We keep getting the same request from university labs and science centres: a robot hand they can run themselves and repair on their own bench. I want us to make a life-size right hand, mostly 3D-printed, that stands on its own display stand. Figure on 200 a year. It should be mid-priced: a department can buy it without a committee, but it isn't a toy. Their technician must be able to replace a damaged finger and get at the electronics with ordinary hand tools.

Each of the five digits has to move on command, and the hand should close round odd shapes without being told what they are. It must carry 0.5 kg in a wrapping grip, smooth objects included, keep hold with the motors off, and not tip over while it does. The empty hand should close in under 2 seconds. A session is one close and open every 20 seconds for half an hour, indoors. Visitors will knock it, so a sideways 20 N on a fingertip mustn't break anything, and it shouldn't creep about on a smooth shelf. The showcase bays are 320 mm high and 210 mm wide, with the hand fully open. Keep the hand under 240 mm from wrist to middle fingertip, and the lot under 750 g so that it posts cheaply.

Power comes from the 12 V, 2 A adapters they already own, with a 5.5 × 2.1 mm barrel plug; about 13 W in use. Commands come over USB, or from two muscle sensors on one four-pole 3.5 mm plug. We have filament and resin printers, a laser cutter, a small mill and lathe, a paint booth and an electronics bench. Outside we can get powder printing, moulding, casting, sheet metal, springs, circuit boards and catalogue motion parts.

**Design reasoning**

**What the hand has to carry**

Half a kilogram shared by four fingers is 0.5 × 9.81 / 4 = 1.23 N each. The worst place for it is the middle fingertip, about 79 mm from its knuckle: 1.23 × 79 = 97 N mm. The 20 N knock acts sideways at the same place, 79 mm from the hinge's axis, so the hinge sees 1,580 N mm across its axis, 1,500 of it as sideways bending. The knock sizes the hinges and the grip sizes the drives.

**Where the drives go**

A motor in every joint means ten of them, with wires crossing the knuckles, in fingers only 17 to 20 mm wide over most of their length. Motors in the stand would fit easily, but their cords would cross the wrist, and the hand could not be lifted off without retying them.

I put five linear actuators in the palm, one per digit. Each case is 15 × 21.5 × 36.5 mm. The four finger units lie side by side under the knuckles, which are 22 to 25 mm apart. Each reaches 76 mm below its knuckle, and the middle knuckle is 125 mm above the wrist, so the thumb's unit fits across the palm underneath.

**One cord, two hinges**

Each rod pulls a braided polyethylene tendon that curls both hinges of its digit. When the first segment meets the object, the outer one keeps going, so the hand adapts to shapes without sensors in the fingers. The price is that the two hinges cannot be commanded separately.

Full curl takes about 18 mm of the 20 mm stroke; the rest takes up settling of line and knots. The line holds 445 N against a 45 N peak pull, which leaves room for what knots cost. It runs through three alumina eyelets per digit, because under load it would saw into nylon.

**Is the pull enough?**

At the open middle knuckle the tendon's lever is about 5.3 mm, growing to about 7 mm as the finger closes. The load needs 97 / 5.3 = 18 N and the return spring 17 / 5.3 = 3 N. With the finger's own weight and friction I estimate 24 N, still to be tested. The actuator is rated at 30 N. At the outer hinge the load's arm is only about 38 mm, so that hinge needs less.

The lead screw holds 25 N without power, so a grip can stay closed with the motor off. A 1 ohm shunt per motor shows a stall as 0.21 V, and the firmware has to switch that motor off.

**Hinges that must survive visitors**

A palm and fingers printed as one flexible piece would save every pin and spring. But a web 1.5 mm thick and 18 mm wide would see 1,500 / (1.5 × 18² / 6) = 19 MPa in a knock, close to the stiffness of a soft elastomer, so the finger would fold aside. One torn finger would also scrap the palm.

So rigid segments turn on 2.5 mm stainless pins. Each finger's root knuckle is 12.6 mm wide and lies between two cheeks on the palm. A knock puts 1,580 / 12.6 = 125 N on a cheek. The thinner cheek has 3.6 × (8 − 2.5) = 20 mm² beside its hole, so it sees 6 MPa; I estimate that printed PETG holds 17 MPa across its layers. But 6 MPa is the mean; the hole's edge sees about three times as much, 19 MPa, so the cheek must be thickened, or cleared by a finer sum, before release. The thumb's tendon pulls aslant, with up to about a third of its force along the hinge, and a cheek takes that thrust. Its root knuckle is 30 mm wide on a 40 mm pin.

The slit behind each pin is the open stop. The faces of the notch in front are the closed stop: 72 to 80° at the finger knuckles, 70° at their outer hinges, and 90° and 40° in the thumb.

**Opening again**

A second tendon per digit would need a second drive or a pulley. A torsion spring round each pin is simpler, and one spring serves all ten hinges: 0.7 mm music wire, 5 mm mean diameter, 8 coils. Its rate is 206,000 × 0.7⁴ / (10.8 × 5 × 8) = 114 N mm a turn, or 18 a radian. Wound up 55° in the open hinge it gives 17 N mm, about twice what a finger's own weight needs with the palm facing down.

**Materials and processes at 200 a year**

All ten segments differ, so moulding means ten tools for 200 shots each. I have them powder-printed in PA12, which leaves no supports in the spring pockets or on bearing faces. The palm is filament-printed in PETG, standing on its wrist so that the fingers' tunnels and cheeks stand upright. That loads the cheeks across the layers, which the 17 MPa above allows for. Pin and spring holes are printed 0.05 mm small and drilled in a jig.

Palm and segments get 0.12 mm of soft polyurethane paint for grip. The cover and the two board trays are filament-printed ABS, and the stand is PLA.

**Electronics and leads**

The 69 × 52.5 mm board lies between two trays behind the actuators. The lower tray also holds the actuators down and keeps their locating pins in. Five short flat leads stay inside the hand, and no wire crosses a hinge. USB and sensor plugs enter through the little-finger side of the cover. The barrel socket sits in its back, on a lead that unplugs from the board.

**A stand that holds half a kilo**

The foot is 130 mm across on a 126 mm rubber disc. With the load 80 mm in front of the centre, the tipping moment is 4.9 × (80 − 63) = 83 N mm, against 5.5 × 63 = 347 N mm from the product's weight. Four M3 screws come up through closed tubes into the palm, and an off-centre spigot lets the hand go on one way only. 
About 1.3 N sideways at the fingertip tips the free-standing hand (5.5 × 63 / 277), so a real knock would topple it. Four PETG clips therefore reach over the foot, and the exhibitor fixes each to the shelf with a 4 mm screw. A 20 N knock leaves 20 × 277 − 347 = 5,193 N mm to the two clips on the side that lifts. They hold 106 mm from the edge it tips over, so each takes 24 N, and the foot's slope adds about 12 N outward. A clip turns on its heel and pulls (24 × 22 + 12 × 14) / 8 = 87 N on its screw. Beside the screw hole it sees (24 × 14 + 12 × 14) / 57 = 9 MPa; it is printed lying on its side, so that this runs along the layers. With the foot held, the wrist takes 20 × 200 = 4,000 N mm, or 4,000 / (2 × 54) = 37 N on each of two screws.

**Putting it together and taking it apart**

The palm's inserts go in first. Then come the actuators with their tendons tied on, the board between its trays, and the fingers from index to little. The cover closes with nine screws from the palm side. The thumb, the stand and the disc follow.

The palm alone carries the wrist screws, so the cover comes off while the hand stands on its stand. To change a segment, the technician prises the pin out by its head and reties the tendon.

**Check against the brief**

- Life-size: met, 210 mm long and 93 mm across the knuckles, like a large man's hand.
- Height: met, about 287 mm of 320.
- Width, thumb open: met, about 180 mm over the foot, of 210. The clips stand at 45° and reach no wider than the foot.
- Wrist to fingertip: met, about 210 mm of 240.
- Mass: met. The budget is 577 g, 12 g of it for the clips; a piece-by-piece estimate is nearer 650 g, of 750.
- 0.5 kg grip: 24 N estimated of 30 N rated; to be tested, as is the paint's hold on smooth objects.
- Holding with motors off: with the finger's own weight (97 + 17 + 9) / 5.3 = 23 N of 25 N; thin, to be tested. That is for a straight finger; a closed one, its spring wound up 55 + 80° to 42 N mm, needs (97 + 42 + 9) / 7 = 21 N. The test, before release, must include a load that lies unevenly on the fingers. By the sum, (25 × 5.3 − 26) / 79 = 1.35 N at the middle fingertip, a tenth over its share, runs the screw back, so slower gears or a longer tendon lever must be worked out first.
- Not tipping with the load: met, 83 against 347 N mm.
- Closing time: 18 / 15 = 1.2 s at unloaded speed for the four fingers, whose full curl needs the thumb open; under 2 s to be tested against the springs. A thumb that closes after them makes it up to 2.4 s, which would be a miss; how far it can close along with them has to be worked out.
- Session: about 3.5 s of running in 20 s is 18%, against a 20% duty rating. Actuator life is to be tested.
- Commands: each digit has its own drive, and there are sockets for USB, the sensors and the adapter's plug. Their control, and closing round odd shapes, are to be tested.
- Power: met, 5 × 0.21 × 12 + 0.06 × 12 = 13.3 W with all motors stalled.
- 20 N knock: open at the palm's cheek, with a mean of 6 MPa but a peak near 19, an estimated 11 MPa in the nylon knuckle and 9 MPa in a foot clip; to be tested, as is the fall of a hand that isn't clipped down.
- Creep on the shelf: to be tested; the exhibitor must screw the clips down.
- Repair with hand tools: met, but the middle and ring knuckle pins come out only after the fingers on their little-finger side are off, and the thumb must stand open to reach all the cover's screws. If the board dies with it closed, it has to be pushed open by hand against its lead screw or, if that sticks, its tendon cut.
- Price: not costed; parts, printing and assembly have to be priced, and the buyer asked for the limit.

The clips hold only on a shelf that takes screws. On any other, such as glass, a knock still topples the hand, so it must not stand there within visitors' reach. This stays open: the buyer must be asked whether the shelves take screws. If not, the foot needs a clamp, which isn't in the model yet.

Weak spots I accept: a fingertip presses with only about 3 N, even at the peak pull. The tendons have no adjuster, so a stretched one is reknotted.

design.py (build123d, millimetres) builds the pieces and their assembly, and ends with product, the parts list, where each made piece names the folder of its shop programs. Its other words: bodies: what moves as one, the first standing still; joins: how the copies of a body hold; joints: a tree, each at 0 in the pose drawn; after: joints that move first; stops: copies that meet at the end of a range; couples: gears, screws, belts and cables; springs: their two ends; cables: drawn only; order: each copy with the way it comes from, and how far; show: about six seconds of the product at work; beside: lies by the product; yearly: how many are made in a year; spec: the ratings, loads, sizes and flows of such a product; drives: what moves each axis; tools: tool points with their payload; harnesses: wires and cables with their ends, holds and runs, cut to length. Part 1 of 2:

FILE: design.py
"""Five linear actuators in the palm each pull one tendon. A tendon curls the two segments of its digit
about two hinges, and a spring in each hinge opens the digit again when the rod runs out."""
import math
from collections import namedtuple
from functools import cache

from build123d import *


# ---- Stand
DISC_D, DISC_T = 126, 3
FOOT_R, RIM_Z, SHOULDER_Z, SHOULDER_R = 65, 9, 12.5, 62.5
SEAM_Z, WRIST_W, WRIST_D, WRIST_N = 77, 68, 45, 4.2
# Height, and how far the wrist's outline has spread there toward the shoulder's circle
FLARE = [(SHOULDER_Z, 1), (15.5, 0.81), (19.5, 0.58), (24, 0.36), (29, 0.19), (35, 0.08), (43, 0.02), (55, -0.01), (66, -0.01), (SEAM_Z, 0)]
# Clips hold the foot down in a knock: a lip just clear of the foot's slope, and a heel with a hole for a 4 mm screw into the shelf
CLIP_W, CLIP_T, CLIP_WALL, CLIP_HOLE_D, CLIP_ANGLES = 14, 6, 4, 4.5, (45, 135, 225, 315)
CLIP_LIP_R, CLIP_LIP_Z, CLIP_SCREW_R, CLIP_HEEL_R = 60, 14, 75, 83
WELL_ARMS, DECK_T, VAULT_R = [(60, 16), (28, 38)], 4, 51
WRIST_SCREWS = [(x, y) for x in (-20, 20) for y in (-14, 14)]
PILOT_AT, PILOT_D, PILOT_H = (0, -6), 12, 3  # off centre, so that the hand goes on one way only
ACCESS_D, GUIDE_D = 7, 10  # closed tubes lead the wrist screws and their key up to the deck
HEEL_W, HEEL_H = 9, 8  # the palm's two heels, which reach under the cover to take the rear wrist screws

# ---- Palm and back of the hand
# A row: height at the middle finger, share of the knuckle arch, left and right edge, y of the widest line at these edges,
# fullness and six depths of the palm side, then fullness and three depths of the back
HAND = [
    (59, 0, -33.5, 33, 0, 0, WRIST_N, *[-22] * 6, WRIST_N, *[21] * 3),
    (72, 0, -34, 33, 0, 0, WRIST_N, *[-22.5] * 6, WRIST_N, *[21.5] * 3),
    (79, 0, -34, 34.5, 0, 0, WRIST_N, *[-22.5] * 6, WRIST_N, *[23] * 3),
    (87, 0, -36, 42, 0, -2, 3.7, -23, -23.5, -23, -23, -23, -16, 3.9, 27, 27, 21),
    (98, 0, -42.5, 50.5, -2, -4, 3.4, -27, -26.5, -23, -23.5, -21.5, -7, 3.8, 32, 33, 23),
    (112, 0, -46, 51.5, -2, -2, 3.3, -27, -26.5, -21, -19.5, -21, -8, 3.8, 33, 34, 26),
    (130, 0, -48, 50, -1, 1, 3.2, -24.5, -24.5, -19.5, -16.5, -17.5, -6, 3.7, 32, 33, 27),
    (150, 0.1, -48.5, 44.5, 0, 6, 3.2, -22, -23, -18.5, -15, -16, -5, 3.6, 30, 32, 30),
    (170, 0.55, -48, 45.5, 0, 6, 3.2, -21, -23, -19, -16, -16, -10, 3.8, 26, 26, 26),
    (186, 1, -47, 46.5, -1, 6, 3.4, -19, -21, -16, -14, -12, -8, 4.4, 21, 18.5, 21.5),
    (195, 1, -46, 47, -3, 6, 3.6, -13, -12.5, -8.5, -6, -4.5, -2, 4.4, 13, 13.5, 17.5),
    (203, 1, -45.5, 47, -3.5, 7, 3.6, -6, -4.5, -2, 0.5, 2.5, 4, 4, 3, 9.5, 14),
    (210, 1, -45.5, 47, -2.5, 8, 3.6, -4, -2.5, 0, 2.5, 4.5, 6.5, 3.8, 0, 7.5, 12),
    (232, 0, -45.5, 47, -2.5, 8, 3.6, -4, -2.5, 0, 2.5, 4.5, 6.5, 3.8, 0, 7.5, 12),
]
ARCH = [-21, -16, -5.5, 0, -1.5, -5]  # fall of the knuckle line, from the little finger's edge to the index finger's
# Along each digit's first hinge: the flat that it stands on, and its notch in the palm
CREST_SPANS = {"index": (-12, 14), "middle": (-11.5, 12), "ring": (-10, 10.7), "little": (-14, 10.2)}
NOTCH_SPANS = {"index": (-12, 14), "middle": (-14, 16), "ring": (-11, 10.7), "little": (-14, 10.2), "thumb": (-25, 45)}
PARTING_Y, COVER_MIDDLE, COVER_WALL, COVER_GAP = 8, 135, 2.2, 0.2
COVER_TOP = [(-60, 168), (-42, 170), (-24, 181), (-3, 195), (22, 194), (60, 188)]
# The cover's screws: x, z, length, and how far the cover's boss reaches into the palm to locate it
COVER_SCREWS = [(-24, 175.5, 20, 3), (-2, 190, 12, 2), (22, 188.5, 12, 3), (42, 185.5, 8, 0), (39.5, 148, 8, 0),
                (38.5, 109.5, 20, 0), (-41.5, 163.5, 12, 0), (-41.5, 131, 20, 0), (-36.5, 102, 20, 0)]
RECESS_D, M3_CLEAR, M2_CLEAR = 6, 3.6, 2.2  # for ISO 4762 screws; holes to ISO 273
INSERT_L = {3: 4, 2: 3}  # heat-set inserts, by thread
BOSS_D, BOSS_H, BOSS_FLARE, SPIGOT_D = 8, 4.5, 35, 7.4
FIT, EDGE_BREAK, LEAD_IN = 0.2, 0.4, 0.3  # play and lead-in of printed fits, and lead-in of pins and their holes

# At each hinge the outer link's knuckle lies between two cheeks of the inner link. The slit behind them is the open stop, the notch's faces the closed one.
# A fork: the length of its pin, the half width of the knuckle, the half width and radius of the knuckle's dome,
# and how far the shroud that hides the spring from the notch reaches past the pin
Fork = namedtuple("Fork", "pin half dome shroud", defaults=[(7.5, 5.4), 1.7])
ROOT_FORK, OUTER_FORK = Fork(20, 6.3), Fork(16, 5.6)
THUMB_ROOT_FORK, THUMB_OUTER_FORK = Fork(40, 15, (17, 7.2), 1.2), OUTER_FORK._replace(dome=(8.6, 7.4))
# A hinge: its range, the slope of its notch's inner face, the eyelets' distance from it, its fork, the side from which the pin goes in,
# the play round cheeks and knuckle, the eyelets' tilt toward the palm and sideways, and the slope of its slit
Hinge = namedtuple("Hinge", "bend slope lever fork entry play aim rake", defaults=[OUTER_FORK, -1, 0.3, (20, 0), 0])
# A digit is drawn open, in the frame of its first hinge: x along the hinge, y to the back, z outward. "closed" is the share of the stroke
# at which it stands, "nail" the roll of its tip. A row is a section: centre, width, depth and fullness.
Digit = namedtuple("Digit", "label root middle hinges rows tip_rows closed nail", defaults=[None, 0, 0])
DIGITS = {
    "index": Digit("Index finger", Pos(35.6, 5, 199.5) * Rot(Y=9), Pos(0.7, -5.7, 37.5) * Rot(X=19),
                   (Hinge(80, 32, 3.9, ROOT_FORK, entry=1), Hinge(70, 31, 4.9)), [
        (0, 0, -4, 23.5, 18, 2.7), (0, -0.5, 1, 22.5, 17.5, 2.6), (0.2, -1.3, 11, 19, 17, 2.2), (0.4, -2.5, 22, 18.5, 17, 2.1),
        (0.6, -4.5, 32, 19, 17, 2.1), (0.8, -8.5, 42, 18.5, 16.5, 2.1), (1.2, -16.5, 52, 17.5, 15, 2.1), (1.3, -25, 60.5, 16, 13.5, 2.1),
        (1.4, -30.5, 65.5, 14.5, 12, 2.1)]),
    "middle": Digit("Middle finger", Pos(10.7, 2.5, 202.5) * Rot(Y=2.5), Pos(-0.8, -5.3, 43) * Rot(X=14),
                    (Hinge(80, 39, 4.5, ROOT_FORK), Hinge(70, 33, 4.9)), [
        (0, -0.5, -4, 24, 18, 2.7), (0, -1.2, 1, 23, 17.5, 2.6), (0, -3, 10, 18.5, 16, 2.2), (-0.4, -4.2, 22, 18, 16, 2.1),
        (-0.6, -4.5, 33, 18.5, 16, 2.1), (-0.8, -6, 43, 19, 17, 2.1), (-1, -11.5, 54, 18.5, 16.5, 2.1), (-1, -18.3, 65.5, 17.5, 15, 2.1),
        (-1, -24.5, 73.5, 17, 14, 2.1), (-1, -28.5, 78, 15, 12.5, 2.1)]),
    "ring": Digit("Ring finger", Pos(-13.5, -0.5, 196) * Rot(Y=-4), Pos(0.3, -9, 39) * Rot(Y=4) * Rot(X=24),
                  (Hinge(72, 36, 5.2, ROOT_FORK), Hinge(70, 29, 5.3)), [
        (0, -0.5, -4, 22, 18, 2.7), (0, -1.4, 1, 21, 17.5, 2.5), (0, -3, 10.5, 18.5, 17, 2.2), (0, -4.5, 21, 18.5, 17.5, 2.1),
        (0, -6.7, 30, 19, 18, 2.1), (0.3, -9.5, 38, 19.5, 17.5, 2.1), (1, -15.5, 46, 18.5, 16.5, 2.1), (2, -25.5, 54, 17.5, 15, 2.1),
        (3.3, -34, 60, 16, 13.5, 2.1), (4.3, -39, 63, 14.5, 12, 2.1)]),
    "little": Digit("Little finger", Pos(-35.5, -4, 183.5) * Rot(Y=-8), Pos(1.2, -11, 31) * Rot(Y=6) * Rot(X=30),
                    (Hinge(72, 32, 4.9, ROOT_FORK), Hinge(70, 28, 5.2)), [
        (0, -1, -4, 20.5, 17, 2.6), (0, -1.6, 1, 19.5, 17, 2.4), (0, -4, 10.5, 17.5, 17, 2.2), (0.5, -6.7, 19.5, 17.5, 17, 2.1),
        (1.2, -10.5, 28.5, 19, 17, 2.1), (2.1, -17.5, 38.5, 17.5, 15, 2.1), (3.2, -26.5, 47, 15.5, 13.5, 2.1), (4, -32.5, 51, 14, 12, 2.1)]),
    "thumb": Digit("Thumb", Pos(49.5, -2, 123) * Rot(Z=-17) * Rot(Y=85) * Rot(Z=-5), Pos(-16, 0, 29) * Rot(Y=-30),
                   (Hinge(90, 31, 3.6, THUMB_ROOT_FORK, 1, 0.5, (42, -15), 8), Hinge(40, 20, 5.5, THUMB_OUTER_FORK, entry=1)), [
        (0, 0, -2, 48, 18.2, 2), (-2, -0.7, 6, 43, 20.3, 2.2), (-6.5, -1, 14, 33.5, 20.5, 2.3), (-12, -0.7, 22, 25, 19, 2.2), (-16.3, -0.1, 29.5, 19.5, 17.6, 2)], [
        (-15, 0, 27.5, 20.5, 18, 2), (-21, 0, 35.5, 20.5, 18, 2.1), (-32, 0.5, 46.5, 20, 17, 2.1), (-43, 1, 57, 19, 15.5, 2.1),
        (-49, 1, 62.5, 17.5, 13.5, 2.1)], closed=1, nail=-22),
}
FINGERS = ("index", "middle", "ring", "little")
TIP_DOME = 8
LIP_R, NOTCH_DEPTH = 1.5, 24
CHEEK_R, CHEEK_EDGE, CHEEK_FOOT = 4, 0.8, 5
# A pin's knurl bites into the near cheek and its tip lies in a blind hole of the far one; it is prised out by its head to change a digit
HINGE_PIN_D, HEAD_D, HEAD_T, RUNNING_D, TIP_ROOM, BLIND_WALL = 2.5, 4, 0.6, 2.75, 0.2, 1.8
# One torsion spring of music wire serves all hinges. It lies round the pin, in a pocket of the knuckle, with a leg in a hole of each link
WIRE_D, COIL_R, COILS, COIL_LEAD, LEG_L = 0.7, 2.5, 8, 6, 10
LEG_LEAN, PRELOAD = 8, 55  # how far the inner leg leans toward the palm, and how far the spring is wound up in an open hinge
POCKET_W, POCKET_R, LEG_HOLE_D, LEG_HOLE_L = 7.2, 3.1, 1, 10.8
DRILL_STOCK, DRILL_POINT = 0.05, 118  # the holes for pins and legs are printed this much under size, and then drilled
TENDON_D, CHANNEL_D, KNOT_D = 0.7, 2, 1.6
EYELET_D, EYELET_BORE, EYELET_L = 4, 1.5, 2.5  # polished alumina line guide with a fully rounded bore
KNOT_HOLES = [(10, 4.2), (4, 3.2)]  # distance before the tip's dome, and diameter
DIMPLE = (7.5, 4.5, 1.4)  # half length, radius and depth of the hollow round them
NAIL_L, NAIL_DEPTH, NAIL_SLOPE, THUMB_POINT = 36, 0.6, 9, 3  # the flat on the back of each tip, and how far the thumb's tip points up toward it

# ---- Actuonix PQ12-P linear actuator, from the middle of the rod at the case's front face
CASE_W, CASE_H, CASE_L, CASE_R = 15, 21.5, 36.5, 6
CASE_BACK = CASE_H - CASE_W / 2
STROKE, EYE_D, EYE_OUT, EYE_END = 20, 3, 2.5, 3
LUG_AT, LUG_W, LUG_T = -CASE_L - 3, 7, 4
ROD_W, ROD_T, ROD_R, ROD_L = 7, 5.6, 2.4, 35
TUNNEL_W, TUNNEL_T, TUNNEL_R = 9, 7.6, 3.6  # the tendon's loop passes on both sides of the rod
LEAD_AT, LEAD_LENGTH, LEAD_NETS = -10, 22, ("GND", "M{}A", "M{}B", "+5V", "POS{}")
ROD_AHEAD = {"index": 6.1, "middle": 6.3, "ring": 7, "little": 7}  # of the knuckle's hinge line
# A rod that is run out ends under its notch, so that a digit which is pushed shut lands on its stop
FINGER_SETBACK, THUMB_SETBACK, THUMB_RISE, THUMB_MOUTH = 33, 28, 21, (2, -8.5, -6)
SLIDE_IN = 5.5  # a finger's actuator is laid in this much lower, and pushed up into its tunnel
# An ISO 2338 pin stands in a bore of the palm and keeps its actuator on its seat; the pocket's front wall takes the pull
PIN_L, PIN_SEAT, PIN_END_PLAY, KEEPER_D, KEEPER_BACK = 16, 3, 0.6, 5, 1
PULL_RATED, PULL_PEAK, ROD_SPEED, PAYLOAD, KNOCK = 30, 45, 15, 0.5, 20  # N, N, mm/s unloaded, kg, N on a fingertip

# ---- Control board and trays, seen from the back of the hand
BOARD = Location(Plane((0, 17, 125), x_dir=(-1, 0, 0), z_dir=(0, 1, 0)))
BOARD_T, BOARD_R = 1.6, 2.5
BOARD_OUTLINE = [(-34, -25), (-12, -25), (-12, -11), (-2, -11), (-2, -28.5), (6.5, -28.5), (10, -25), (29, -25), (35, -19), (35, 11), (23, 11), (23, 24), (-34, 24)]
BOARD_HOLES = [(-30.5, -21.5), (25, -21.8), (19.8, 20.5), (-30.5, 12.5)]
LEAD_SPAN = {"index": 9, "middle": 11, "ring": 4.5, "little": 6, "thumb": 8}  # from a lead's root to its socket's mouth
USB_AT, SENSOR_AT, POWER_AT = (35, -2.5), (35, -13), (-19, -25)  # mouths of the micro-B, 3.5 mm and JST PH sockets
SENSOR_PEGS, PEG_D = (2, 9), 1.5  # the jack's locating pegs, from the board's edge
BRIDGES = [(-21.3, 10), (-10.5, 13.7), (12.2, 13.7), (16.5, 6), (17, -20)]  # the motor drivers
RELIEFS, RELIEF_DEPTH = [(USB_AT, (12, 10)), (POWER_AT, (6, 16)), *((at, (4, 4.6)) for at in BRIDGES)], 1.5
LOWER_T, UPPER_H, UPPER_ROOF, UPPER_RIM, UPPER_SEAT = 3.5, 4.4, 1.2, 1, 3.4
POST_D, LATCH_WINDOW = 5.6, (13, 12)
SOCKET_WINDOWS = [(USB_AT, (13, 28)), (SENSOR_AT, (28, 11)), (POWER_AT, (8, 17))]
RIM_GAPS = [((-35, 21.4), (8, 10)), ((24.5, 11), (6, 12)), ((3, -20), (14, 21))]  # square off the rim where a slanted window runs out
VENTS_AT, VENTS, VENT_PITCH, VENT = (-6, 3), 8, 5, (14, 2)
TRAY_SCREWS = [(23.5, 35), (-26, -31)]
TRAY_SCREW_L, BOARD_SCREW_L, WRIST_SCREW_L = 8, 8, 8
INLET_AT, INLET_PANEL, INLET_THREAD, INLET_SPOT, INLET_PAD = (-13.5, 25.5, 91), 3, 8, 12, 16  # barrel socket 5.5 x 2.1, M8 x 1

FAR = 100  # past any face
UP, DOWN = (Align.CENTER, Align.CENTER, Align.MIN), (Align.CENTER, Align.CENTER, Align.MAX)


# ---- Sculpted skins

def eased(stations, values, at):
    """The value at a station, on a smooth curve through the given ones that never overshoots them."""
    k = min(max(sum(s <= at for s in stations) - 1, 0), len(values) - 2)
    rates = [(b - a) / (v - u) for a, b, u, v in zip(values, values[1:], stations, stations[1:])]
    slopes = [rates[0], *(2 * p * q / (p + q) if p * q > 0 else 0 for p, q in zip(rates, rates[1:])), rates[-1]]
    step = stations[k + 1] - stations[k]
    t = (at - stations[k]) / step
    return (1 - t) ** 2 * ((1 + 2 * t) * values[k] + t * step * slopes[k]) + t * t * ((3 - 2 * t) * values[k + 1] + (t - 1) * step * slopes[k + 1])


def even(rows, stations, count):
    """Faired rows at even steps: a loft through uneven sections bulges."""
    steps = [stations[0] + (stations[-1] - stations[0]) * k / (count - 1) for k in range(count)]
    rows = [[eased(stations, column, at) for column in zip(*rows)] for at in steps]
    return [rows[0], *([(a + 4 * b + c) / 6 for a, b, c in zip(*three)] for three in zip(rows, rows[1:], rows[2:])), rows[-1]]


def distances(points):
    return [sum(math.dist(a, b) for a, b in zip(points[:k], points[1:])) for k in range(len(points))]


def oval(fullness, count):
    """Points round a unit superellipse, from the middle of its back."""
    ways = [(-math.sin(math.tau * k / count), math.cos(math.tau * k / count)) for k in range(count)]
    sizes = [(abs(u) ** fullness + abs(v) ** fullness) ** (1 / fullness) for u, v in ways]
    return [(u / size, v / size) for (u, v), size in zip(ways, sizes)]


def ring(points):
    return Wire([Edge.make_spline([Vector(p) for p in points], periodic=True, parameters=list(range(len(points) + 1)))])


def hand_ring(row, wall):
    z, arch, x0, x1, mid0, mid1, front_n, *front, back_n, back0, back1, back2 = row
    points = []
    for fore, aft in zip(oval(front_n, 32), oval(back_n, 32)):
        u, v = fore if fore[1] < 0 else aft
        share = (u + 1) / 2
        mid = mid0 + (mid1 - mid0) * share
        if v < 0:
            depth = eased(range(6), front, 5 * share) + wall
        else:
            depth = back1 + u * (back2 - back0) / 2 + u * u * ((back0 + back2) / 2 - back1) - wall
        points.append((x0 + wall + (x1 - x0 - 2 * wall) * share, mid + (depth - mid) * abs(v), z + arch * eased(range(6), ARCH, 5 * share)))
    return ring(points)


@cache
def hand_skin(wall=0):
    """Palm and back of the hand as one solid; with a wall, the room inside them."""
    return Solid.make_loft([hand_ring(row, wall) for row in even(HAND, [row[0] for row in HAND], 30)])


def stand_skin():
    rings = []
    for z, spread in even(FLARE, distances([(z, spread * (SHOULDER_R - WRIST_D / 2)) for z, spread in FLARE]), 24):
        wrist = [Vector(u * WRIST_W / 2, v * WRIST_D / 2) for u, v in oval(WRIST_N, 32)]
        rings.append(ring([p * (1 - spread) + p.normalized() * SHOULDER_R * spread + Vector(0, 0, z) for p in wrist]))
    return Solid.make_loft(rings)


def section_plane(centre, way):
    return Plane(centre, x_dir=way.cross(Vector(1, 0, 0)).cross(way), z_dir=way)


def digit_ring(plane, width, depth, fullness):
    points = [plane.from_local_coords((u * width / 2, v * depth / 2)) for u, v in oval(fullness, 16)]
    return ring(points[2:] + points[:2])


def digit_skin(rows, lift=0):
    """A loft square to the rows' centre line, closed by a dome whose crown lies so far toward the back."""
    rows = even(rows, distances([row[:3] for row in rows]), 20)
    centres = [Vector(row[:3]) for row in rows]
    planes = [section_plane(c, b - a) for a, c, b in zip([centres[0], *centres], centres, [*centres[1:], centres[-1]])]
    rings = [digit_ring(plane, *row[3:]) for plane, row in zip(planes, rows)]
    width, depth, fullness = rows[-1][3:]
    for turn in map(math.radians, (22, 42, 59, 73, 84)):
        size = math.cos(turn) * (1 - 0.12 * math.sin(turn))
        crown = Location(planes[-1]) * Pos(0, lift * (1 - size), TIP_DOME * math.sin(turn))
        rings.append(digit_ring(Plane(crown), width * size, depth * size, fullness))
    return Solid.make_loft(rings)


def thumb_ball_skin(digit):
    """A loft whose sections fan out from the thumb's first hinge to its second, and run on over the cheeks there."""
    rows = even(digit.rows, distances([row[:3] for row in digit.rows]), 6)
    ways = [Vector(0, 0, len(rows) - 1 - k) + Plane(digit.middle).z_dir * k for k in range(len(rows))]
    rings = [digit_ring(section_plane(row[:3], way), *row[3:]) for row, way in zip(rows, ways)]
    return Solid.make_loft([*rings, Pos(ways[-1].normalized() * 1.5 * CHEEK_R) * rings[-1]])


# ---- Places

def point(frame, x=0, y=0, z=0):
    return (frame * Pos(x, y, z)).position


def tan(degrees):
    return math.tan(math.radians(degrees))


def base_place(digit):
    return digit.root * Rot(X=digit.hinges[0].bend * digit.closed)


def hinge_places(digit):
    return digit.root, base_place(digit) * digit.middle


def tip_place(digit):
    return hinge_places(digit)[1] * Rot(X=digit.hinges[1].bend * digit.closed)


def case_place(name):
    digit = DIGITS[name]
    if name in FINGERS:
        return digit.root * Pos(0, -ROD_AHEAD[name], -FINGER_SETBACK)
    return Pos(point(digit.root, *THUMB_MOUTH)) * Rot(Y=90 - THUMB_RISE) * Pos(0, 0, -THUMB_SETBACK)


def rod_place(name):
    return case_place(name) * Pos(0, 0, EYE_OUT + STROKE * (1 - DIGITS[name].closed))


def pin_place(name):
    """The floor of an actuator's pocket under its rear lug; z points to the back."""
    return case_place(name) * Pos(0, -CASE_W / 2, LUG_AT) * Rot(X=-90)


def facing_palm(x, y, z):
    """A frame whose z points out of the palm."""
    return Pos(x, y, z) * Rot(X=90)


def lead_socket(name):
    """The mouth of an actuator's socket on the board's underside plane; its y points to the lead, which bends toward the case's rear."""
    case = Plane(BOARD.inverse() * case_place(name))
    mouth = case.from_local_coords((0, 0, LEAD_AT - LEAD_SPAN[name]))
    return Pos(mouth.X, mouth.Y) * Rot(Z=math.degrees(math.atan2(-case.z_dir.X, case.z_dir.Y)))


def knot_place(digit, before):
    """A frame on the back of an outer segment, so far before its dome; and the centre line's depth under it."""
    rows = digit.tip_rows or digit.rows
    stations = distances([row[:3] for row in rows])
    here, ahead = ([eased(stations, column, stations[-1] - before + step) for column in zip(*rows)] for step in (0, 1))
    plane = section_plane(here[:3], Vector(ahead[:3]) - Vector(here[:3]))
    roll = math.radians(digit.nail)
    depth = 0.5 / math.hypot(math.sin(roll) / here[3], math.cos(roll) / here[4])
    return digit.middle.inverse() * Location(plane) * Rot(Z=digit.nail) * Pos(0, depth), depth


def face_slope(hinge, side):
    return hinge.slope if side < 0 else hinge.bend - hinge.slope


def eyelet_place(hinge, side):
    """The middle of an eyelet that lies just under a notch's face. Its z points into the notch, tipped toward the palm to share the tendon's turn."""
    (tilt, lean), slope = hinge.aim, face_slope(hinge, side)
    turn = Rot(Y=lean + (180 if side > 0 else 0)) * Rot(X=tilt)
    skew = math.radians(Plane(turn).z_dir.get_angle(Plane(Rot(X=-side * slope)).z_dir * -side))
    sunk = (EYELET_L * math.cos(skew) + EYELET_D * math.sin(skew)) / 2
    return Pos(0, -hinge.lever, side * (hinge.lever * tan(slope) + sunk / math.cos(math.radians(slope)))) * turn


def base_eyelets(digit):
    return [eyelet_place(digit.hinges[0], 1), digit.middle * eyelet_place(digit.hinges[1], -1)]


def tip_eyelet(digit):
    return eyelet_place(digit.hinges[1], 1)


def eyelet_places(digit):
    return [*(base_place(digit) * place for place in base_eyelets(digit)), tip_place(digit) * tip_eyelet(digit)]


def channel_end(digit):
    """Where the channel of an outer segment ends, under the knot."""
    knot, depth = knot_place(digit, KNOT_HOLES[1][0])
    return point(knot, y=-depth)


def tip_point(digit):
    return point(tip_place(digit), *channel_end(digit))


def pin_seat(hinge):
    """Where a pin's head bears on the near cheek; z points out of the cheek."""
    return Rot(Y=90 * hinge.entry) * Pos(0, 0, hinge.fork.pin / 2 + TIP_ROOM)


def pin_seats(digit):
    return [place * pin_seat(hinge) for place, hinge in zip(hinge_places(digit), digit.hinges)]


def pin_depth(hinge):
    return hinge.fork.pin + TIP_ROOM


def bore_mouths(hinge):
    """Both ends of a knuckle's bore; z points out of it."""
    return [Rot(Y=90 * side) * Pos(0, 0, hinge.fork.half) for side in (-1, 1)]


def leg_place(side):
    """Where a leg leaves the coil of its spring; z runs out along the leg."""
    lean, way = (0, 0) if side > 0 else (-LEG_LEAN, 180)
    return Rot(X=lean) * Pos(side * COIL_LEAD / 2, COIL_R) * Rot(Y=way)


def winding(bend=0):
    """The angle, mean radius and pitch of a spring's coil in a hinge that is bent so far."""
    opened = 360 * COILS + LEG_LEAN
    return opened + bend, COIL_R * opened / (opened + bend), COIL_LEAD * 360 / (opened + bend)


# ---- Features of the hinges, in a hinge's frame; side is -1 on the inner link and 1 on the outer

def notch(hinge, side, span=(-FAR, FAR), cheeks=False):
    """All that a link gives up at a hinge: what lies beyond the slit behind the pin, and a wedge before it; but for its cheeks, if it keeps them."""
    mouth = side * NOTCH_DEPTH * tan(face_slope(hinge, side))
    with BuildPart() as cut:
        with BuildSketch(Plane.YZ.offset(span[0])):
            with BuildLine():
                Polyline((FAR, -FAR * tan(hinge.rake)), (0, 0), (-NOTCH_DEPTH, mouth), (-FAR, mouth),
                         (-FAR, -side * FAR), (FAR, -side * FAR), close=True)
            make_face()
            if cheeks:
                Circle(CHEEK_R, mode=Mode.SUBTRACT)
        extrude(amount=span[1] - span[0], dir=(1, 0, 0))
    return cut.part


def lip(segment, hinge, side, frame=Location()):
    """The edge where a notch's face meets the skin."""
    normal = Plane(frame * Rot(X=-side * face_slope(hinge, side))).z_dir
    face = max(segment.faces().filter_by(GeomType.PLANE), key=lambda flat: -side * flat.normal_at().dot(normal))
    return face.edges().sort_by(SortBy.LENGTH)[-1]


def cheek_outline(play=0):
    with BuildSketch() as outline:
        SlotCenterPoint((0, -CHEEK_FOOT / 2), (0, 0), 2 * (CHEEK_R + play))
    return outline.sketch


def palm_cheeks(hinge):
    """The boss on the palm that a knuckle's hollow parts into two cheeks."""
    with BuildPart() as boss:
        with BuildSketch(Plane.YZ.offset(pin_seat(hinge).position.X)):
            add(cheek_outline())
        extrude(amount=-hinge.entry * (pin_depth(hinge) + BLIND_WALL))
        fillet(boss.edges().filter_by(Plane.YZ), CHEEK_EDGE)
        add(notch(hinge, -1, cheeks=True), mode=Mode.SUBTRACT)
    return boss.part


def cheek_rooms(half, play):
    """Where the cheeks stand, from so far to each side of the middle."""
    with BuildPart() as rooms:
        with BuildSketch(Plane.YZ.offset(half)):
            add(cheek_outline(play))
        extrude(amount=FAR)
        mirror(about=Plane.YZ)
    return rooms.part


def knuckle(hinge, play=0):
    """The barrel that turns on the pin, with the dome that covers the back of the hinge as it bends.

    With play it is their hollow in the inner link, whose floor leads the spring's leg into its hole.
    """
    floor = Plane(leg_place(-1) * Rot(X=90)) if play else Plane.XZ.offset(-POCKET_R)
    with BuildPart() as barrel:
        with BuildSketch():
            Ellipse(*(size + play for size in hinge.fork.dome))
            Rectangle(FAR, FAR, align=(Align.CENTER, Align.MAX), mode=Mode.INTERSECT)
        revolve(axis=Axis.X)
        split(bisect_by=floor, keep=Keep.BOTTOM)
        Cylinder(CHEEK_R + play, 2 * (hinge.fork.half + play), rotation=(0, -90, 0))
    return barrel.part


def leg_hole(side):
    return Solid.make_cylinder((LEG_HOLE_D - DRILL_STOCK) / 2, LEG_HOLE_L, Plane(leg_place(side)))


def pin_hole(drill, depth):
    """Down from z = 0, with a lead-in, and the drill's point under its depth."""
    radius = (drill - DRILL_STOCK) / 2
    with BuildPart() as hole:
        Cylinder(radius, depth, align=DOWN)
        Cone(radius, radius + LEAD_IN, LEAD_IN, align=DOWN)
        with Locations((0, 0, -depth)):
            Cone(FIT, radius, (radius - FIT) / tan(DRILL_POINT / 2), align=DOWN)
    return hole.part


def knuckle_ways(hinge):
    """In the outer link: the spring's pocket, the pin's running bore, the sockets for the cheeks, and the hole for the spring's leg."""
    with BuildPart() as ways:
        with BuildSketch(Plane.YZ):
            SlotCenterPoint((0, -CHEEK_R), (0, 0), 2 * POCKET_R)
            Rectangle(POCKET_R, POCKET_R, align=Align.MIN)
            with Locations((0, -hinge.fork.shroud)):
                Rectangle(CHEEK_R, CHEEK_R, align=Align.MAX)
        extrude(amount=POCKET_W / 2, both=True)
        with Locations(bore_mouths(hinge)):
            add(pin_hole(RUNNING_D, hinge.fork.half))
        add([cheek_rooms(hinge.fork.half, hinge.play), leg_hole(1)])
    return ways.part


def fork_ways(hinge):
    """In the inner link: the knuckle's hollow, the pin's blind hole, the way and the seat of its head, and the hole for the spring's leg."""
    with BuildPart() as ways:
        add(knuckle(hinge, hinge.play))
        add(cheek_rooms(hinge.fork.half + hinge.play, FIT / 2), mode=Mode.SUBTRACT)
        with Locations(pin_seat(hinge)):
            add(pin_hole(HINGE_PIN_D, pin_depth(hinge)))
            Cylinder(HEAD_D / 2 + 2 * FIT, hinge.fork.pin / 2, align=UP)
        # The seat runs out into the notch, from where a blade gets under the head
        with BuildSketch(Plane(pin_seat(hinge))):
            SlotCenterPoint((0, -CHEEK_R / 2), (0, 0), HEAD_D + 4 * FIT)
        extrude(amount=CHEEK_R)
        add(leg_hole(-1))
    return ways.part


def channel(start, end):
    return Solid.make_cylinder(CHANNEL_D / 2, (end - start).length, Plane(start, z_dir=end - start))


def eyelet_seat():
    return Solid.make_cylinder((EYELET_D + FIT) / 2, 4 * EYELET_L, Plane.XY.offset(-EYELET_L / 2))


# ---- Digits

def make_base_segment(name):
    digit = DIGITS[name]
    first, second = digit.hinges
    with BuildPart() as segment:
        add(digit_skin(digit.rows) if name in FINGERS else thumb_ball_skin(digit))
        add(notch(first, 1), mode=Mode.SUBTRACT)
        add(digit.middle * notch(second, -1, cheeks=True), mode=Mode.SUBTRACT)
        if name in FINGERS:
            fillet([lip(segment, first, 1), lip(segment, second, -1, digit.middle)], LIP_R)
        add(knuckle(first))
        add(knuckle_ways(first), mode=Mode.SUBTRACT)
        add(digit.middle * fork_ways(second), mode=Mode.SUBTRACT)
        add([place * eyelet_seat() for place in base_eyelets(digit)], mode=Mode.SUBTRACT)
        add(channel(*(place.position for place in base_eyelets(digit))), mode=Mode.SUBTRACT)
    return segment.part


def make_tip_segment(name):
    digit = DIGITS[name]
    hinge = digit.hinges[1]
    half_length, radius, depth = DIMPLE
    nail, _ = knot_place(digit, sum(before for before, _ in KNOT_HOLES) / 2)
    dimple = Plane(nail * Pos(0, radius - depth) * Rot(Y=90))
    with BuildPart() as segment:
        add(digit.middle.inverse() * (digit_skin(digit.rows) if name in FINGERS else digit_skin(digit.tip_rows, THUMB_POINT)))
        add(notch(hinge, 1), mode=Mode.SUBTRACT)
        if name in FINGERS:
            fillet(lip(segment, hinge, 1), LIP_R)
        add(knuckle(hinge))
        add(knuckle_ways(hinge), mode=Mode.SUBTRACT)
        add(tip_eyelet(digit) * eyelet_seat(), mode=Mode.SUBTRACT)
        add(channel(tip_eyelet(digit).position, channel_end(digit)), mode=Mode.SUBTRACT)
        with Locations(nail * Pos(0, -NAIL_DEPTH) * Rot(X=NAIL_SLOPE - 90)):
            Box(NAIL_L, NAIL_L, TIP_DOME, align=UP, mode=Mode.SUBTRACT)
        # The tendon is tied round the bridge between two holes in the nail
        with BuildSketch(dimple):
            Ellipse(half_length, radius)
            Rectangle(FAR, FAR, align=(Align.CENTER, Align.MIN), mode=Mode.INTERSECT)
        revolve(axis=Axis(dimple.origin, dimple.x_dir), mode=Mode.SUBTRACT)
        for before, diameter in KNOT_HOLES:
            frame, centre = knot_place(digit, before)
            with BuildSketch(Plane(frame * Pos(0, 1) * Rot(X=90))):
                Circle(diameter / 2)
            extrude(amount=centre + 3, mode=Mode.SUBTRACT)
    return segment.part


def make_return_spring(bend=0):
    """As it sits in a hinge that is bent so far: closing winds it tighter."""
    angle, radius, pitch = winding(bend)
    inner, outer = (turn * leg_place(side) * Pos(0, radius - COIL_R) for turn, side in ((Location(), -1), (Rot(X=bend), 1)))
    end = Vector(-COIL_LEAD / 2, 0, 0)
    coil = Plane(end, x_dir=inner.position - end, z_dir=(1, 0, 0))
    with BuildPart() as spring:
        with BuildLine() as wire:
            Line(point(inner, z=LEG_L), inner.position)
            add(coil * Helix(pitch, COIL_LEAD, radius, mode=Mode.PRIVATE))
            Line(outer.position, point(outer, z=LEG_L))
        with BuildSketch(Plane(inner).offset(LEG_L)):
            Circle(WIRE_D / 2)
        sweep(path=wire.wire())
    return spring.part


# ---- Palm and cover

def cover_space(margin=0, front=PARTING_Y, bottom=SEAM_Z + COVER_GAP):
    """What lies behind the parting and under the cover's upper edge."""
    with BuildPart() as space:
        with BuildSketch(Plane.XZ.offset(-front)) as outline:
            Polygon((COVER_TOP[0][0], bottom), (COVER_TOP[-1][0], bottom), *[(x, z + margin) for x, z in reversed(COVER_TOP)], align=None)
            fillet(outline.vertices().sort_by(Axis.X)[2:-2], 10)
        extrude(amount=-FAR)
    return space.part


def actuator_pocket(name):
    """Room for an actuator, open to the back, with the tunnel for its rod and the bore for its pin."""
    slide = SLIDE_IN if name in FINGERS else FIT
    open_to = EYE_OUT + EYE_END + STROKE * (1 - DIGITS[name].closed) - slide + 0.5
    with BuildPart() as pocket:
        with BuildSketch() as bed:
            with Locations((0, -CASE_W / 2)):
                Rectangle(CASE_W + 2 * FIT, 40, align=(Align.CENTER, Align.MIN))
            fillet(bed.vertices().sort_by(Axis.Y)[:2], CASE_R)
        extrude(amount=-CASE_L - slide)
        with BuildSketch(Plane.XZ.offset((LUG_T if name in FINGERS else CASE_W) / 2)):
            SlotCenterPoint((0, -CASE_L), (0, LUG_AT - slide), BOSS_D + 2 * FIT)
        extrude(amount=-35)
        with BuildSketch():
            RectangleRounded(TUNNEL_W, TUNNEL_T, TUNNEL_R)
        extrude(amount=FINGER_SETBACK + (0 if name in FINGERS else 3))
        Box(TUNNEL_W, 33, open_to, align=(Align.CENTER, Align.MIN, Align.MIN))
        with Locations(case_place(name).inverse() * pin_place(name)):
            Cylinder((EYE_D + FIT) / 2, 2 * PIN_SEAT)
            Cone((EYE_D + FIT) / 2, (EYE_D + FIT) / 2 + 2 * EDGE_BREAK, 2 * EDGE_BREAK)
    return pocket.part


def insert_hole(thread):
    """The pilot of a heat-set insert, down from z = 0, with room under it for the screw's tip."""
    return Solid.make_cylinder((thread + 1) / 2, INSERT_L[thread] + 0.8, Plane((0, 0, 0), z_dir=(0, 0, -1)))


def screw_way(length, reach):
    """Recess and clearance hole of a cover screw, from its insert's face, and a socket if the cover has a spigot there."""
    with BuildPart() as way:
        Cylinder(M3_CLEAR / 2, length, align=UP)
        with Locations((0, 0, length - INSERT_L[3])):
            Cylinder(RECESS_D / 2, 25, align=UP)
        if reach:
            Cylinder(SPIGOT_D / 2 + 1.5 * FIT, reach + 1, align=DOWN)
    return way.part


def heels(play=0):
    """They carry the rear wrist inserts; with play, their ways in the cover's floor, which slides off over them."""
    with BuildPart() as lugs:
        with BuildSketch(Plane.XY.offset(SEAM_Z)):
            for x, y in WRIST_SCREWS:
                if y > PARTING_Y:
                    SlotCenterPoint((x, PARTING_Y), (x, y), HEEL_W + 2 * play)
        extrude(amount=HEEL_H + play)
    return lugs.part


def make_palm():
    crest = [point(DIGITS[name].root, x) for name in FINGERS for x in reversed(CREST_SPANS[name])]
    with BuildPart() as palm:
        add(hand_skin())
        split(bisect_by=Plane.XY.offset(SEAM_Z))
        # The knuckle line steps down from finger to finger
        with BuildSketch(Plane.XZ):
            Polygon((-FAR, crest[-1].Z), *[(p.X, p.Z) for p in reversed(crest)], (FAR, crest[0].Z), (FAR, 3 * FAR), (-FAR, 3 * FAR), align=None)
        extrude(amount=FAR, both=True, mode=Mode.SUBTRACT)
        add([digit.root * notch(digit.hinges[0], -1, NOTCH_SPANS[name]) for name, digit in DIGITS.items()], mode=Mode.SUBTRACT)
        add([digit.root * palm_cheeks(digit.hinges[0]) for digit in DIGITS.values()])
        add(cover_space(COVER_GAP, bottom=0), mode=Mode.SUBTRACT)
        add(heels())
        add([digit.root * fork_ways(digit.hinges[0]) for digit in DIGITS.values()], mode=Mode.SUBTRACT)
        add([case_place(name) * actuator_pocket(name) for name in DIGITS], mode=Mode.SUBTRACT)
        add([place * screw_way(*screw[2:]) for place, screw in zip(COVER_INSERTS, COVER_SCREWS)], mode=Mode.SUBTRACT)
        with Locations(*TRAY_INSERTS, *WRIST_INSERTS):
            add(insert_hole(3), mode=Mode.SUBTRACT)
        with Locations((*PILOT_AT, SEAM_Z)):
            Cylinder(PILOT_D / 2 + FIT, PILOT_H + 0.5, align=UP, mode=Mode.SUBTRACT)
    return palm.part


def port(margin, start):
    """The way of the USB and sensor plugs through the cover's side, from so far beyond the board's edge."""
    (edge, usb), (_, sensor) = USB_AT, SENSOR_AT
    with BuildPart() as way:
        with BuildSketch(Plane.YZ.offset(edge + start)):
            with Locations(((usb + sensor) / 2 + 0.5, BOARD_T + 2)):
                RectangleRounded(usb - sensor + 12 + 2 * margin, 10.5 + 2 * margin, 2.5 + margin)
        extrude(amount=20)
    return BOARD * way.part


def flared_boss():
    """A round boss that widens along x into a wall."""
    flank = Vector(0, BOSS_D / 2).rotate(Axis.Z, BOSS_FLARE)
    foot = flank + Vector(3 * BOSS_D, 0).rotate(Axis.Z, BOSS_FLARE)
    with BuildSketch() as boss:
        with BuildLine():
            Polyline(flank, foot, (foot.X, -foot.Y), (flank.X, -flank.Y))
            ThreePointArc((flank.X, -flank.Y), (-BOSS_D / 2, 0), flank)
        make_face()
    return boss.sketch


def make_back_cover():
    with BuildPart() as room:
        add(hand_skin(COVER_WALL))
        add(cover_space(-COVER_WALL, PARTING_Y - 1, SEAM_Z + COVER_WALL), mode=Mode.INTERSECT)
        # Bosses for the inserts, each run out into the nearest wall
        with BuildSketch(Plane.XZ.offset(-PARTING_Y - BOSS_H)):
            for x, z, *_ in COVER_SCREWS:
                with Locations(Pos(x, z) * Rot(Z=math.degrees(math.atan2(z - COVER_MIDDLE, x)))):
                    add(flared_boss())
        extrude(amount=2 * BOSS_H, mode=Mode.SUBTRACT)
        with Locations(INLET * Pos(0, 0, -INLET_PANEL)):
            Cylinder(INLET_PAD / 2, 10, align=UP, mode=Mode.SUBTRACT)
        add(port(1.2, 2.5), mode=Mode.SUBTRACT)
    with BuildPart() as cover:
        add(hand_skin())
        add(cover_space(), mode=Mode.INTERSECT)
        add(room.part, mode=Mode.SUBTRACT)
        for x, z, _, reach in COVER_SCREWS:
            if reach:
                with Locations(facing_palm(x, PARTING_Y, z)):
                    add(spigot(SPIGOT_D, reach))
        add(heels(2 * FIT), mode=Mode.SUBTRACT)
        with Locations(COVER_INSERTS):
            add(insert_hole(3), mode=Mode.SUBTRACT)
        with Locations(INLET):
            Cylinder(INLET_SPOT / 2, 10, align=UP, mode=Mode.SUBTRACT)
            Cylinder(INLET_THREAD / 2 + FIT, INLET_PANEL, align=DOWN, mode=Mode.SUBTRACT)
        add(port(0, 0), mode=Mode.SUBTRACT)
    return cover.part


def spigot(diameter, height):
    with BuildPart() as peg:
        Cylinder(diameter / 2, height, align=UP)
        chamfer(peg.edges().sort_by(Axis.Z)[-1], EDGE_BREAK)
    return peg.part


# ---- Board and trays

def board_outline():
    with BuildSketch() as outline:
        Polygon(*BOARD_OUTLINE, align=None)
        fillet(outline.vertices(), BOARD_R)
    return outline.sketch


def make_control_board():
    with BuildPart() as board:
        extrude(board_outline(), BOARD_T)
        with Locations(BOARD_HOLES):
            Hole(M2_CLEAR / 2)
        with Locations([(SENSOR_AT[0] - inward, SENSOR_AT[1]) for inward in SENSOR_PEGS]):
            Hole(PEG_D / 2)
    return board.part


def make_lower_tray():
    """Carries the board. Its pads hold the actuators down, and the flat ends of its posts keep their pins in."""
    palm_face = PARTING_Y - BOARD.position.Y
    thumb_lug = point(BOARD.inverse() * case_place("thumb"), z=LUG_AT)
    with BuildPart() as tray:
        with BuildSketch():
            add(board_outline())
            for x, y in TRAY_SCREWS:
                SlotCenterPoint((0.85 * x, 0.8 * y), (x, y), BOSS_D)
            with Locations((thumb_lug.X, thumb_lug.Y + 1)):
                Circle(KEEPER_D / 2 + 2)
        extrude(amount=-LOWER_T)
        with Locations(TRAY_SCREWS):
            Cylinder((BOSS_D + 1) / 2, -palm_face, align=DOWN)
            CounterBoreHole(M3_CLEAR / 2, RECESS_D / 2, -palm_face - TRAY_SCREW_L + INSERT_L[3])
        for name in DIGITS:
            case = BOARD.inverse() * case_place(name)
            pad = case * Pos(0, CASE_BACK + FIT, -CASE_L + (10.5 if name in FINGERS else 13)) * Rot(X=-90)
            with BuildSketch(Plane(pad)):
                with Locations((0 if name in FINGERS else -2, 0)):
                    RectangleRounded(7, 6, 1)
            extrude(amount=-pad.position.Z)
            post = BOARD.inverse() * pin_place(name) * Pos(0, KEEPER_BACK, PIN_L - PIN_SEAT + PIN_END_PLAY)
            with BuildSketch(Plane(post)):
                Circle(KEEPER_D / 2)
            extrude(amount=-post.position.Z)
        with Locations(BOARD_HOLES):
            add(insert_hole(2), mode=Mode.SUBTRACT)
        # Room for the solder under the sockets' legs and the drivers' thermal vias
        with BuildSketch():
            for at, size in RELIEFS:
                with Locations(at):
                    RectangleRounded(*size, 1)
        extrude(amount=-RELIEF_DEPTH, mode=Mode.SUBTRACT)
    return tray.part


def make_upper_tray():
    """A lid over the board's parts, open at each socket."""
    with BuildPart() as tray:
        extrude(board_outline(), UPPER_H)
        with BuildSketch():
            add(board_outline())
            offset(amount=-UPPER_RIM)
            with Locations(BOARD_HOLES):
                Circle(POST_D / 2, mode=Mode.SUBTRACT)
        extrude(amount=UPPER_H - UPPER_ROOF, mode=Mode.SUBTRACT)
        with BuildSketch():
            with Locations([lead_socket(name) for name in DIGITS]):
                RectangleRounded(*LATCH_WINDOW, 1)
            for at, size in SOCKET_WINDOWS + RIM_GAPS:
                with Locations(at):
                    RectangleRounded(*size, 1)
            with Locations(VENTS_AT), GridLocations(VENT_PITCH, 0, VENTS, 1):
                SlotOverall(*VENT, rotation=90)
        extrude(amount=UPPER_H, mode=Mode.SUBTRACT)
        with Locations([(x, y, UPPER_H) for x, y in BOARD_HOLES]):
            CounterBoreHole(M2_CLEAR / 2 + 0.1, 2.1, UPPER_H - UPPER_SEAT)
    return tray.part


# ---- Stand

def stand_hollow():
    """A vault in the foot and a cross-shaped well between the wrist screws, both roofed at 45 degrees."""
    ridge = SEAM_Z - DECK_T
    with BuildPart() as hollow:
        with BuildSketch():
            for arm in WELL_ARMS:
                Rectangle(*arm)
        extrude(amount=SEAM_Z)
        with BuildSketch(Plane.YZ):
            Polygon((-ridge, 0), (ridge, 0), (0, ridge), align=None)
        extrude(amount=FAR, both=True, mode=Mode.INTERSECT)
        with Locations((0, 0, DISC_T)):
            Cone(VAULT_R, 0, VAULT_R, align=UP)
    return hollow.part


def make_stand():
    with BuildPart() as stand:
        with BuildSketch(Plane.YZ):
            with BuildLine():
                Polyline((SHOULDER_R + 0.1, SHOULDER_Z), (0, SHOULDER_Z), (0, DISC_T), (FOOT_R - EDGE_BREAK, DISC_T),
                         (FOOT_R, DISC_T + EDGE_BREAK), (FOOT_R, RIM_Z))
                TangentArc((FOOT_R, RIM_Z), (SHOULDER_R + 0.1, SHOULDER_Z), tangent=(0, 1))
            make_face()
        revolve(axis=Axis.Z)
        add(stand_skin())
        chamfer(stand.edges().sort_by(Axis.Z)[-1], EDGE_BREAK)
        with Locations((*PILOT_AT, SEAM_Z)):
            add(spigot(PILOT_D, PILOT_H))
        add(stand_hollow(), mode=Mode.SUBTRACT)
        with Locations([Pos(x, y, DISC_T) * Rot(X=180) for x, y in WRIST_SCREWS]):
            Cylinder(GUIDE_D / 2, SEAM_Z - DECK_T - DISC_T, align=DOWN)
            CounterBoreHole(M3_CLEAR / 2, ACCESS_D / 2, SEAM_Z - DECK_T - DISC_T)
    return stand.part


def make_base_disc():
    with BuildPart() as disc:
        Cylinder(DISC_D / 2, DISC_T, align=UP)
        with Locations(WRIST_SCREWS):
            Hole(ACCESS_D / 2)
    return disc.part


def make_foot_clip():
    """In the stand's frame, on its x axis."""
    face, top = FOOT_R + FIT, CLIP_LIP_Z + CLIP_WALL
    with BuildPart() as clip:
        with BuildSketch(Plane.XZ) as outline:
            Polygon((face, 0), (CLIP_HEEL_R, 0), (CLIP_HEEL_R, CLIP_T), (face + CLIP_WALL, CLIP_T), (face + CLIP_WALL, top),
                    (CLIP_LIP_R, top), (CLIP_LIP_R, CLIP_LIP_Z), (face, CLIP_LIP_Z), align=None)
            fillet(outline.vertices(), 1)
        extrude(amount=CLIP_W / 2, both=True)
        with Locations((CLIP_SCREW_R, 0)):
            Hole(CLIP_HOLE_D / 2)
    return clip.part


# ---- Bought parts

def make_actuator_case():
    with BuildPart() as case:
        with BuildSketch() as section:
            with Locations((0, -CASE_W / 2)):
                Rectangle(CASE_W, CASE_H, align=(Align.CENTER, Align.MIN))
            fillet(section.vertices().sort_by(Axis.Y)[:2], CASE_R)
            fillet(section.vertices().sort_by(Axis.Y)[-2:], 2)
        extrude(amount=-CASE_L)
        with BuildSketch(Plane.XZ):
            SlotCenterPoint((0, -CASE_L), (0, LUG_AT), LUG_W)
            with Locations((0, LUG_AT)):
                Circle(EYE_D / 2 + 0.1, mode=Mode.SUBTRACT)
        extrude(amount=LUG_T / 2, both=True)
        with BuildSketch():
            RectangleRounded(ROD_W + FIT, ROD_T + FIT, ROD_R + FIT / 2)
        extrude(amount=EYE_OUT + EYE_END - ROD_L, mode=Mode.SUBTRACT)
    return case.part


def make_actuator_rod():
    """From the middle of its eye."""
    with BuildPart() as rod:
        with BuildSketch(Plane.XY.offset(EYE_END)):
            RectangleRounded(ROD_W, ROD_T, ROD_R)
        extrude(amount=-ROD_L)
        fillet(rod.edges().group_by(Axis.Z)[-1], 1)
        Cylinder(EYE_D / 2, ROD_W, rotation=(0, 90, 0), mode=Mode.SUBTRACT)
    return rod.part


@cache
def make_screw(thread, length):
    """ISO 4762."""
    head, key = {2: (3.8, 1.5), 3: (5.5, 2.5)}[thread]
    with BuildPart() as screw:
        Cylinder(head / 2, thread, align=UP)
        Cylinder(thread / 2, length, align=DOWN)
        chamfer(screw.edges().sort_by(Axis.Z)[-1], 0.25)
        with BuildSketch(Plane.XY.offset(thread)):
            RegularPolygon(key / 2, 6, major_radius=False)
        extrude(amount=-thread / 2, mode=Mode.SUBTRACT)
    return screw.part


@cache
def make_insert(thread):
    with BuildPart() as insert:
        Cylinder((thread + 1) / 2, INSERT_L[thread], align=DOWN)
        Hole(thread / 2)
    return insert.part


def make_lug_pin():
    with BuildPart() as pin:
        Cylinder(EYE_D / 2, PIN_L, align=UP)
        chamfer(pin.edges().filter_by(GeomType.CIRCLE), LEAD_IN)
    return pin.part


def make_hinge_pin(fork):
    """From under its head."""
    # The straight knurl under the head, 2.65 across and 2 long, is drawn plain
    with BuildPart() as pin:
        Cylinder(HEAD_D / 2, HEAD_T, align=UP)
        Cylinder(HINGE_PIN_D / 2, fork.pin, align=DOWN)
        rims = pin.edges().filter_by(GeomType.CIRCLE).sort_by(Axis.Z)
        chamfer([rims[0], rims[-1]], LEAD_IN)
    return pin.part


def make_eyelet():
    with BuildPart() as eyelet:
        with BuildSketch(Plane.XZ) as section:
            with Locations((EYELET_BORE / 2, 0)):
                Rectangle((EYELET_D - EYELET_BORE) / 2, EYELET_L, align=(Align.MIN, Align.CENTER))
            fillet(section.vertices().group_by(Axis.X)[0], 1.2)
        revolve(axis=Axis.Z)
    return eyelet.part


def make_power_socket():
    with BuildPart() as socket:
        Cylinder(5, 2, align=UP)
        Cylinder(INLET_THREAD / 2, 8, align=DOWN)
        Cylinder(3.25, 13, align=DOWN)
        with BuildSketch(Plane.XY.offset(2)):
            Circle(2.8)
            Circle(1, mode=Mode.SUBTRACT)
        extrude(amount=-9, mode=Mode.SUBTRACT)
    return socket.part


def make_socket_nut():
    with BuildPart() as nut:
        with BuildSketch():
            RegularPolygon(6.5, 6, major_radius=False)
            Circle(INLET_THREAD / 2, mode=Mode.SUBTRACT)
        extrude(amount=4)
    return nut.part


# ---- Fasteners' places
INLET = Pos(INLET_AT) * Rot(X=-90)
COVER_INSERTS = [facing_palm(x, PARTING_Y - reach, z) for x, z, _, reach in COVER_SCREWS]
WRIST_INSERTS = [Pos(x, y, SEAM_Z) * Rot(X=180) for x, y in WRIST_SCREWS]
TRAY_INSERTS = [BOARD * Pos(x, y, PARTING_Y - BOARD.position.Y) for x, y in TRAY_SCREWS]


def screwed(inserts, length):
    """M3 screws that fill these inserts."""
    return [place * Pos(0, 0, length - INSERT_L[3]) * make_screw(3, length) for place in inserts]


def cover_screws(length):
    return screwed([place for place, screw in zip(COVER_INSERTS, COVER_SCREWS) if screw[2] == length], length)

if __name__ == "__main__":
    index, middle, ring_finger, little, thumb = DIGITS.values()
    return_spring, eyelet, foot_clip = make_return_spring(), make_eyelet(), make_foot_clip()
    root_pin, outer_pin = make_hinge_pin(ROOT_FORK), make_hinge_pin(OUTER_FORK)
    case, rod, lug_pin = make_actuator_case(), make_actuator_rod(), make_lug_pin()
    assembly = Compound(children=[
        Location() * make_palm(),  # Palm-1
        Location() * make_back_cover(),  # Back cover-1
        base_place(index) * make_base_segment("index"),  # Index finger base-1
        tip_place(index) * make_tip_segment("index"),  # Index finger tip-1
        base_place(middle) * make_base_segment("middle"),  # Middle finger base-1
        tip_place(middle) * make_tip_segment("middle"),  # Middle finger tip-1
        base_place(ring_finger) * make_base_segment("ring"),  # Ring finger base-1
        tip_place(ring_finger) * make_tip_segment("ring"),  # Ring finger tip-1
        base_place(little) * make_base_segment("little"),  # Little finger base-1
        tip_place(little) * make_tip_segment("little"),  # Little finger tip-1
        base_place(thumb) * make_base_segment("thumb"),  # Thumb base-1
        tip_place(thumb) * make_tip_segment("thumb"),  # Thumb tip-1
        *[place * return_spring for name in FINGERS for place in hinge_places(DIGITS[name])],  # Return spring
        hinge_places(thumb)[0] * make_return_spring(thumb.hinges[0].bend),  # Thumb root spring-1
        hinge_places(thumb)[1] * make_return_spring(thumb.hinges[1].bend),  # Thumb outer spring-1
        *[pin_seats(DIGITS[name])[0] * root_pin for name in FINGERS],  # Knuckle pin
        pin_seats(thumb)[0] * make_hinge_pin(THUMB_ROOT_FORK),  # Thumb root pin-1
        *[pin_seats(digit)[1] * outer_pin for digit in DIGITS.values()],  # Outer hinge pin
        *[place * eyelet for digit in DIGITS.values() for place in eyelet_places(digit)],  # Tendon eyelet
        *[case_place(name) * case for name in DIGITS],  # Actuator case
        *[rod_place(name) * rod for name in DIGITS],  # Actuator rod
        *[pin_place(name) * Pos(0, 0, -PIN_SEAT) * lug_pin for name in DIGITS],  # Lug pin
        BOARD * make_lower_tray(),  # Lower tray-1
        BOARD * make_control_board(),  # Control board-1
        BOARD * Pos(0, 0, BOARD_T) * make_upper_tray(),  # Upper tray-1
        *[BOARD * Pos(x, y) * make_insert(2) for x, y in BOARD_HOLES],  # Insert M2
        *[BOARD * Pos(x, y, BOARD_T + UPPER_SEAT) * make_screw(2, BOARD_SCREW_L) for x, y in BOARD_HOLES],  # Board screw
        *[place * make_insert(3) for place in COVER_INSERTS + WRIST_INSERTS + TRAY_INSERTS],  # Insert M3
        *screwed(TRAY_INSERTS, TRAY_SCREW_L),  # Tray screw
        *cover_screws(8),  # Short cover screw
        *cover_screws(12),  # Cover screw
        *cover_screws(20),  # Long cover screw
        INLET * make_power_socket(),  # Power socket-1
        INLET * Pos(0, 0, -INLET_PANEL) * Rot(X=180) * make_socket_nut(),  # Socket nut-1
        Location() * make_stand(),  # Stand-1
        *screwed(WRIST_INSERTS, WRIST_SCREW_L),  # Wrist screw
        Location() * make_base_disc(),  # Base disc-1
        *[Rot(Z=angle) * foot_clip for angle in CLIP_ANGLES],  # Foot clip
    ])


# ---- The product

def copies(piece, count):
    return [f"{piece}-{k + 1}" for k in range(count)]


def made(names, material, finish, **more):
    return {name: {"folder": name.lower().replace(" ", "_"), "material": material, "finish": finish, **more} for name in names}


def springs(name):
    if name in FINGERS:
        return [f"Return spring-{2 * FINGERS.index(name) + k}" for k in (1, 2)]
    return ["Thumb root spring-1", "Thumb outer spring-1"]


def hinge_pins(name):
    k = list(DIGITS).index(name) + 1
    return [f"Knuckle pin-{k}" if name in FINGERS else "Thumb root pin-1", f"Outer hinge pin-{k}"]


def segments(name):
    return [f"{DIGITS[name].label} {part}-1" for part in ("base", "tip")]


def eyelets(name):
    """Two in the first segment, one in the outer."""
    return [f"Tendon eyelet-{3 * list(DIGITS).index(name) + k}" for k in (1, 2, 3)]


def hinge_names(name):
    return [f"{name} knuckle", f"{name} outer hinge"]


def links(name):
    """The inner and the outer body at each of a digit's hinges."""
    return [("palm", f"{name} base"), (f"{name} base", f"{name} tip")]


def hinged(name):
    """The inner and the outer print at each of a digit's hinges."""
    return [["Palm-1", segments(name)[0]], segments(name)]


def hinge_ranges(digit):
    return [[-hinge.bend * digit.closed, hinge.bend * (1 - digit.closed)] for hinge in digit.hinges]


def joints(name):
    digit, case = DIGITS[name], Plane(case_place(name))
    thumb_aside = {"after": {"thumb": -STROKE}} if name in FINGERS else {}
    slide = {"name": name, "type": "slide", "on": "palm", "moves": f"{name} rod", "at": case.origin, "axis": -case.z_dir,
             "range": [-STROKE * digit.closed, STROKE * (1 - digit.closed)], **thumb_aside}
    return [slide, *({"name": joint, "type": "hinge", "on": on, "moves": moves, "at": place.position, "axis": Plane(place).x_dir, "range": ends}
                     for joint, (on, moves), place, ends in zip(hinge_names(name), links(name), hinge_places(digit), hinge_ranges(digit)))]


def spring_ends(name):
    digit = DIGITS[name]
    return [{"copy": spring, "from": [on, point(inner * leg_place(-1), z=LEG_L)], "to": [moves, point(outer * leg_place(1), z=LEG_L)]}
            for spring, (on, moves), inner, outer in zip(springs(name), links(name), hinge_places(digit), (base_place(digit), tip_place(digit)))]


def tendon(name):
    """Braided polyethylene line, 445 N: the loop through the rod's eye, the run through the three eyelets, and the knot round the tip's bridge."""
    digit, rod = DIGITS[name], Plane(rod_place(name))
    base, tip = f"{name} base", f"{name} tip"
    a, b, c = (place.position for place in eyelet_places(digit))
    d = tip_point(digit)
    inner, outer = (b - a).normalized(), (d - c).normalized()
    (down, depth), (up, _) = ((Plane(tip_place(digit) * frame), depth) for frame, depth in (knot_place(digit, before) for before, _ in KNOT_HOLES))
    eye, tie = rod.origin + rod.z_dir * (EYE_D - TENDON_D) / 2, rod.origin + rod.z_dir * (EYE_END + TENDON_D / 2)
    flank = rod.x_dir * (ROD_W + TENDON_D) / 2
    loop = [[f"{name} rod", at, way] for at, way in ((tie, rod.x_dir), ((tie + eye) / 2 + flank, -rod.z_dir), (eye, -rod.x_dir),
                                                    ((tie + eye) / 2 - flank, rod.z_dir), (tie, rod.x_dir))]
    line = [[f"{name} rod", tie, rod.z_dir], [base, a, -Plane(eyelet_places(digit)[0]).z_dir], [base, a + inner * EYELET_L, inner], [base, b, inner],
            [tip, c, outer], [tip, d, outer]]
    knot = [[tip, d, up.y_dir], [tip, up.origin - up.y_dir * 2, up.y_dir], [tip, (up.origin + down.origin) / 2, -up.z_dir],
            [tip, down.origin - down.y_dir * 2, -down.y_dir], [tip, down.origin - down.y_dir * depth, -down.y_dir]]
    return [{"name": f"{name} tendon", "d": TENDON_D, "finish": "black cord", "through": line},
            {"name": f"{name} tendon loop", "d": TENDON_D, "finish": "black cord", "through": loop},
            {"name": f"{name} tendon knot", "d": KNOT_D, "finish": "black cord", "through": knot}]


def actuator_lead(k, name):
    case = Plane(case_place(name))
    nets = [net.format(k) for net in LEAD_NETS]
    return {"name": f"{DIGITS[name].label} lead", "after": "Tray screw-2",
            "ends": {"board": {"board": "Control board-1", "ref": f"J{k}", "out": Plane(BOARD * lead_socket(name)).y_dir},
                     "actuator": {"on": f"Actuator case-{k}", "by": "lead", "at": case.from_local_coords((0, CASE_BACK, LEAD_AT)),
                                  "out": case.y_dir, "row": case.x_dir, "pitch": 1}},
            "runs": [["actuator", LEAD_LENGTH, "board"]],
            "cables": [{"kind": "FFC 5-way 1.0 pitch", "from": "actuator", "to": "board",
                        "cores": [[net, str(pin), str(pin), "orange", 0.21 if net[0] == "M" else 0.001] for pin, net in enumerate(nets, 1)]}]}


def put(names, way, travel=30):
    return {"put": names, "from": way, "travel": travel}


def actuator_step(k, name):
    lowered = Plane(case_place(name)).z_dir * -SLIDE_IN
    return {"put": [f"Actuator case-{k}", f"Actuator rod-{k}"], "path": ([lowered] if name in FINGERS else []) + [[0, 45, 0]]}
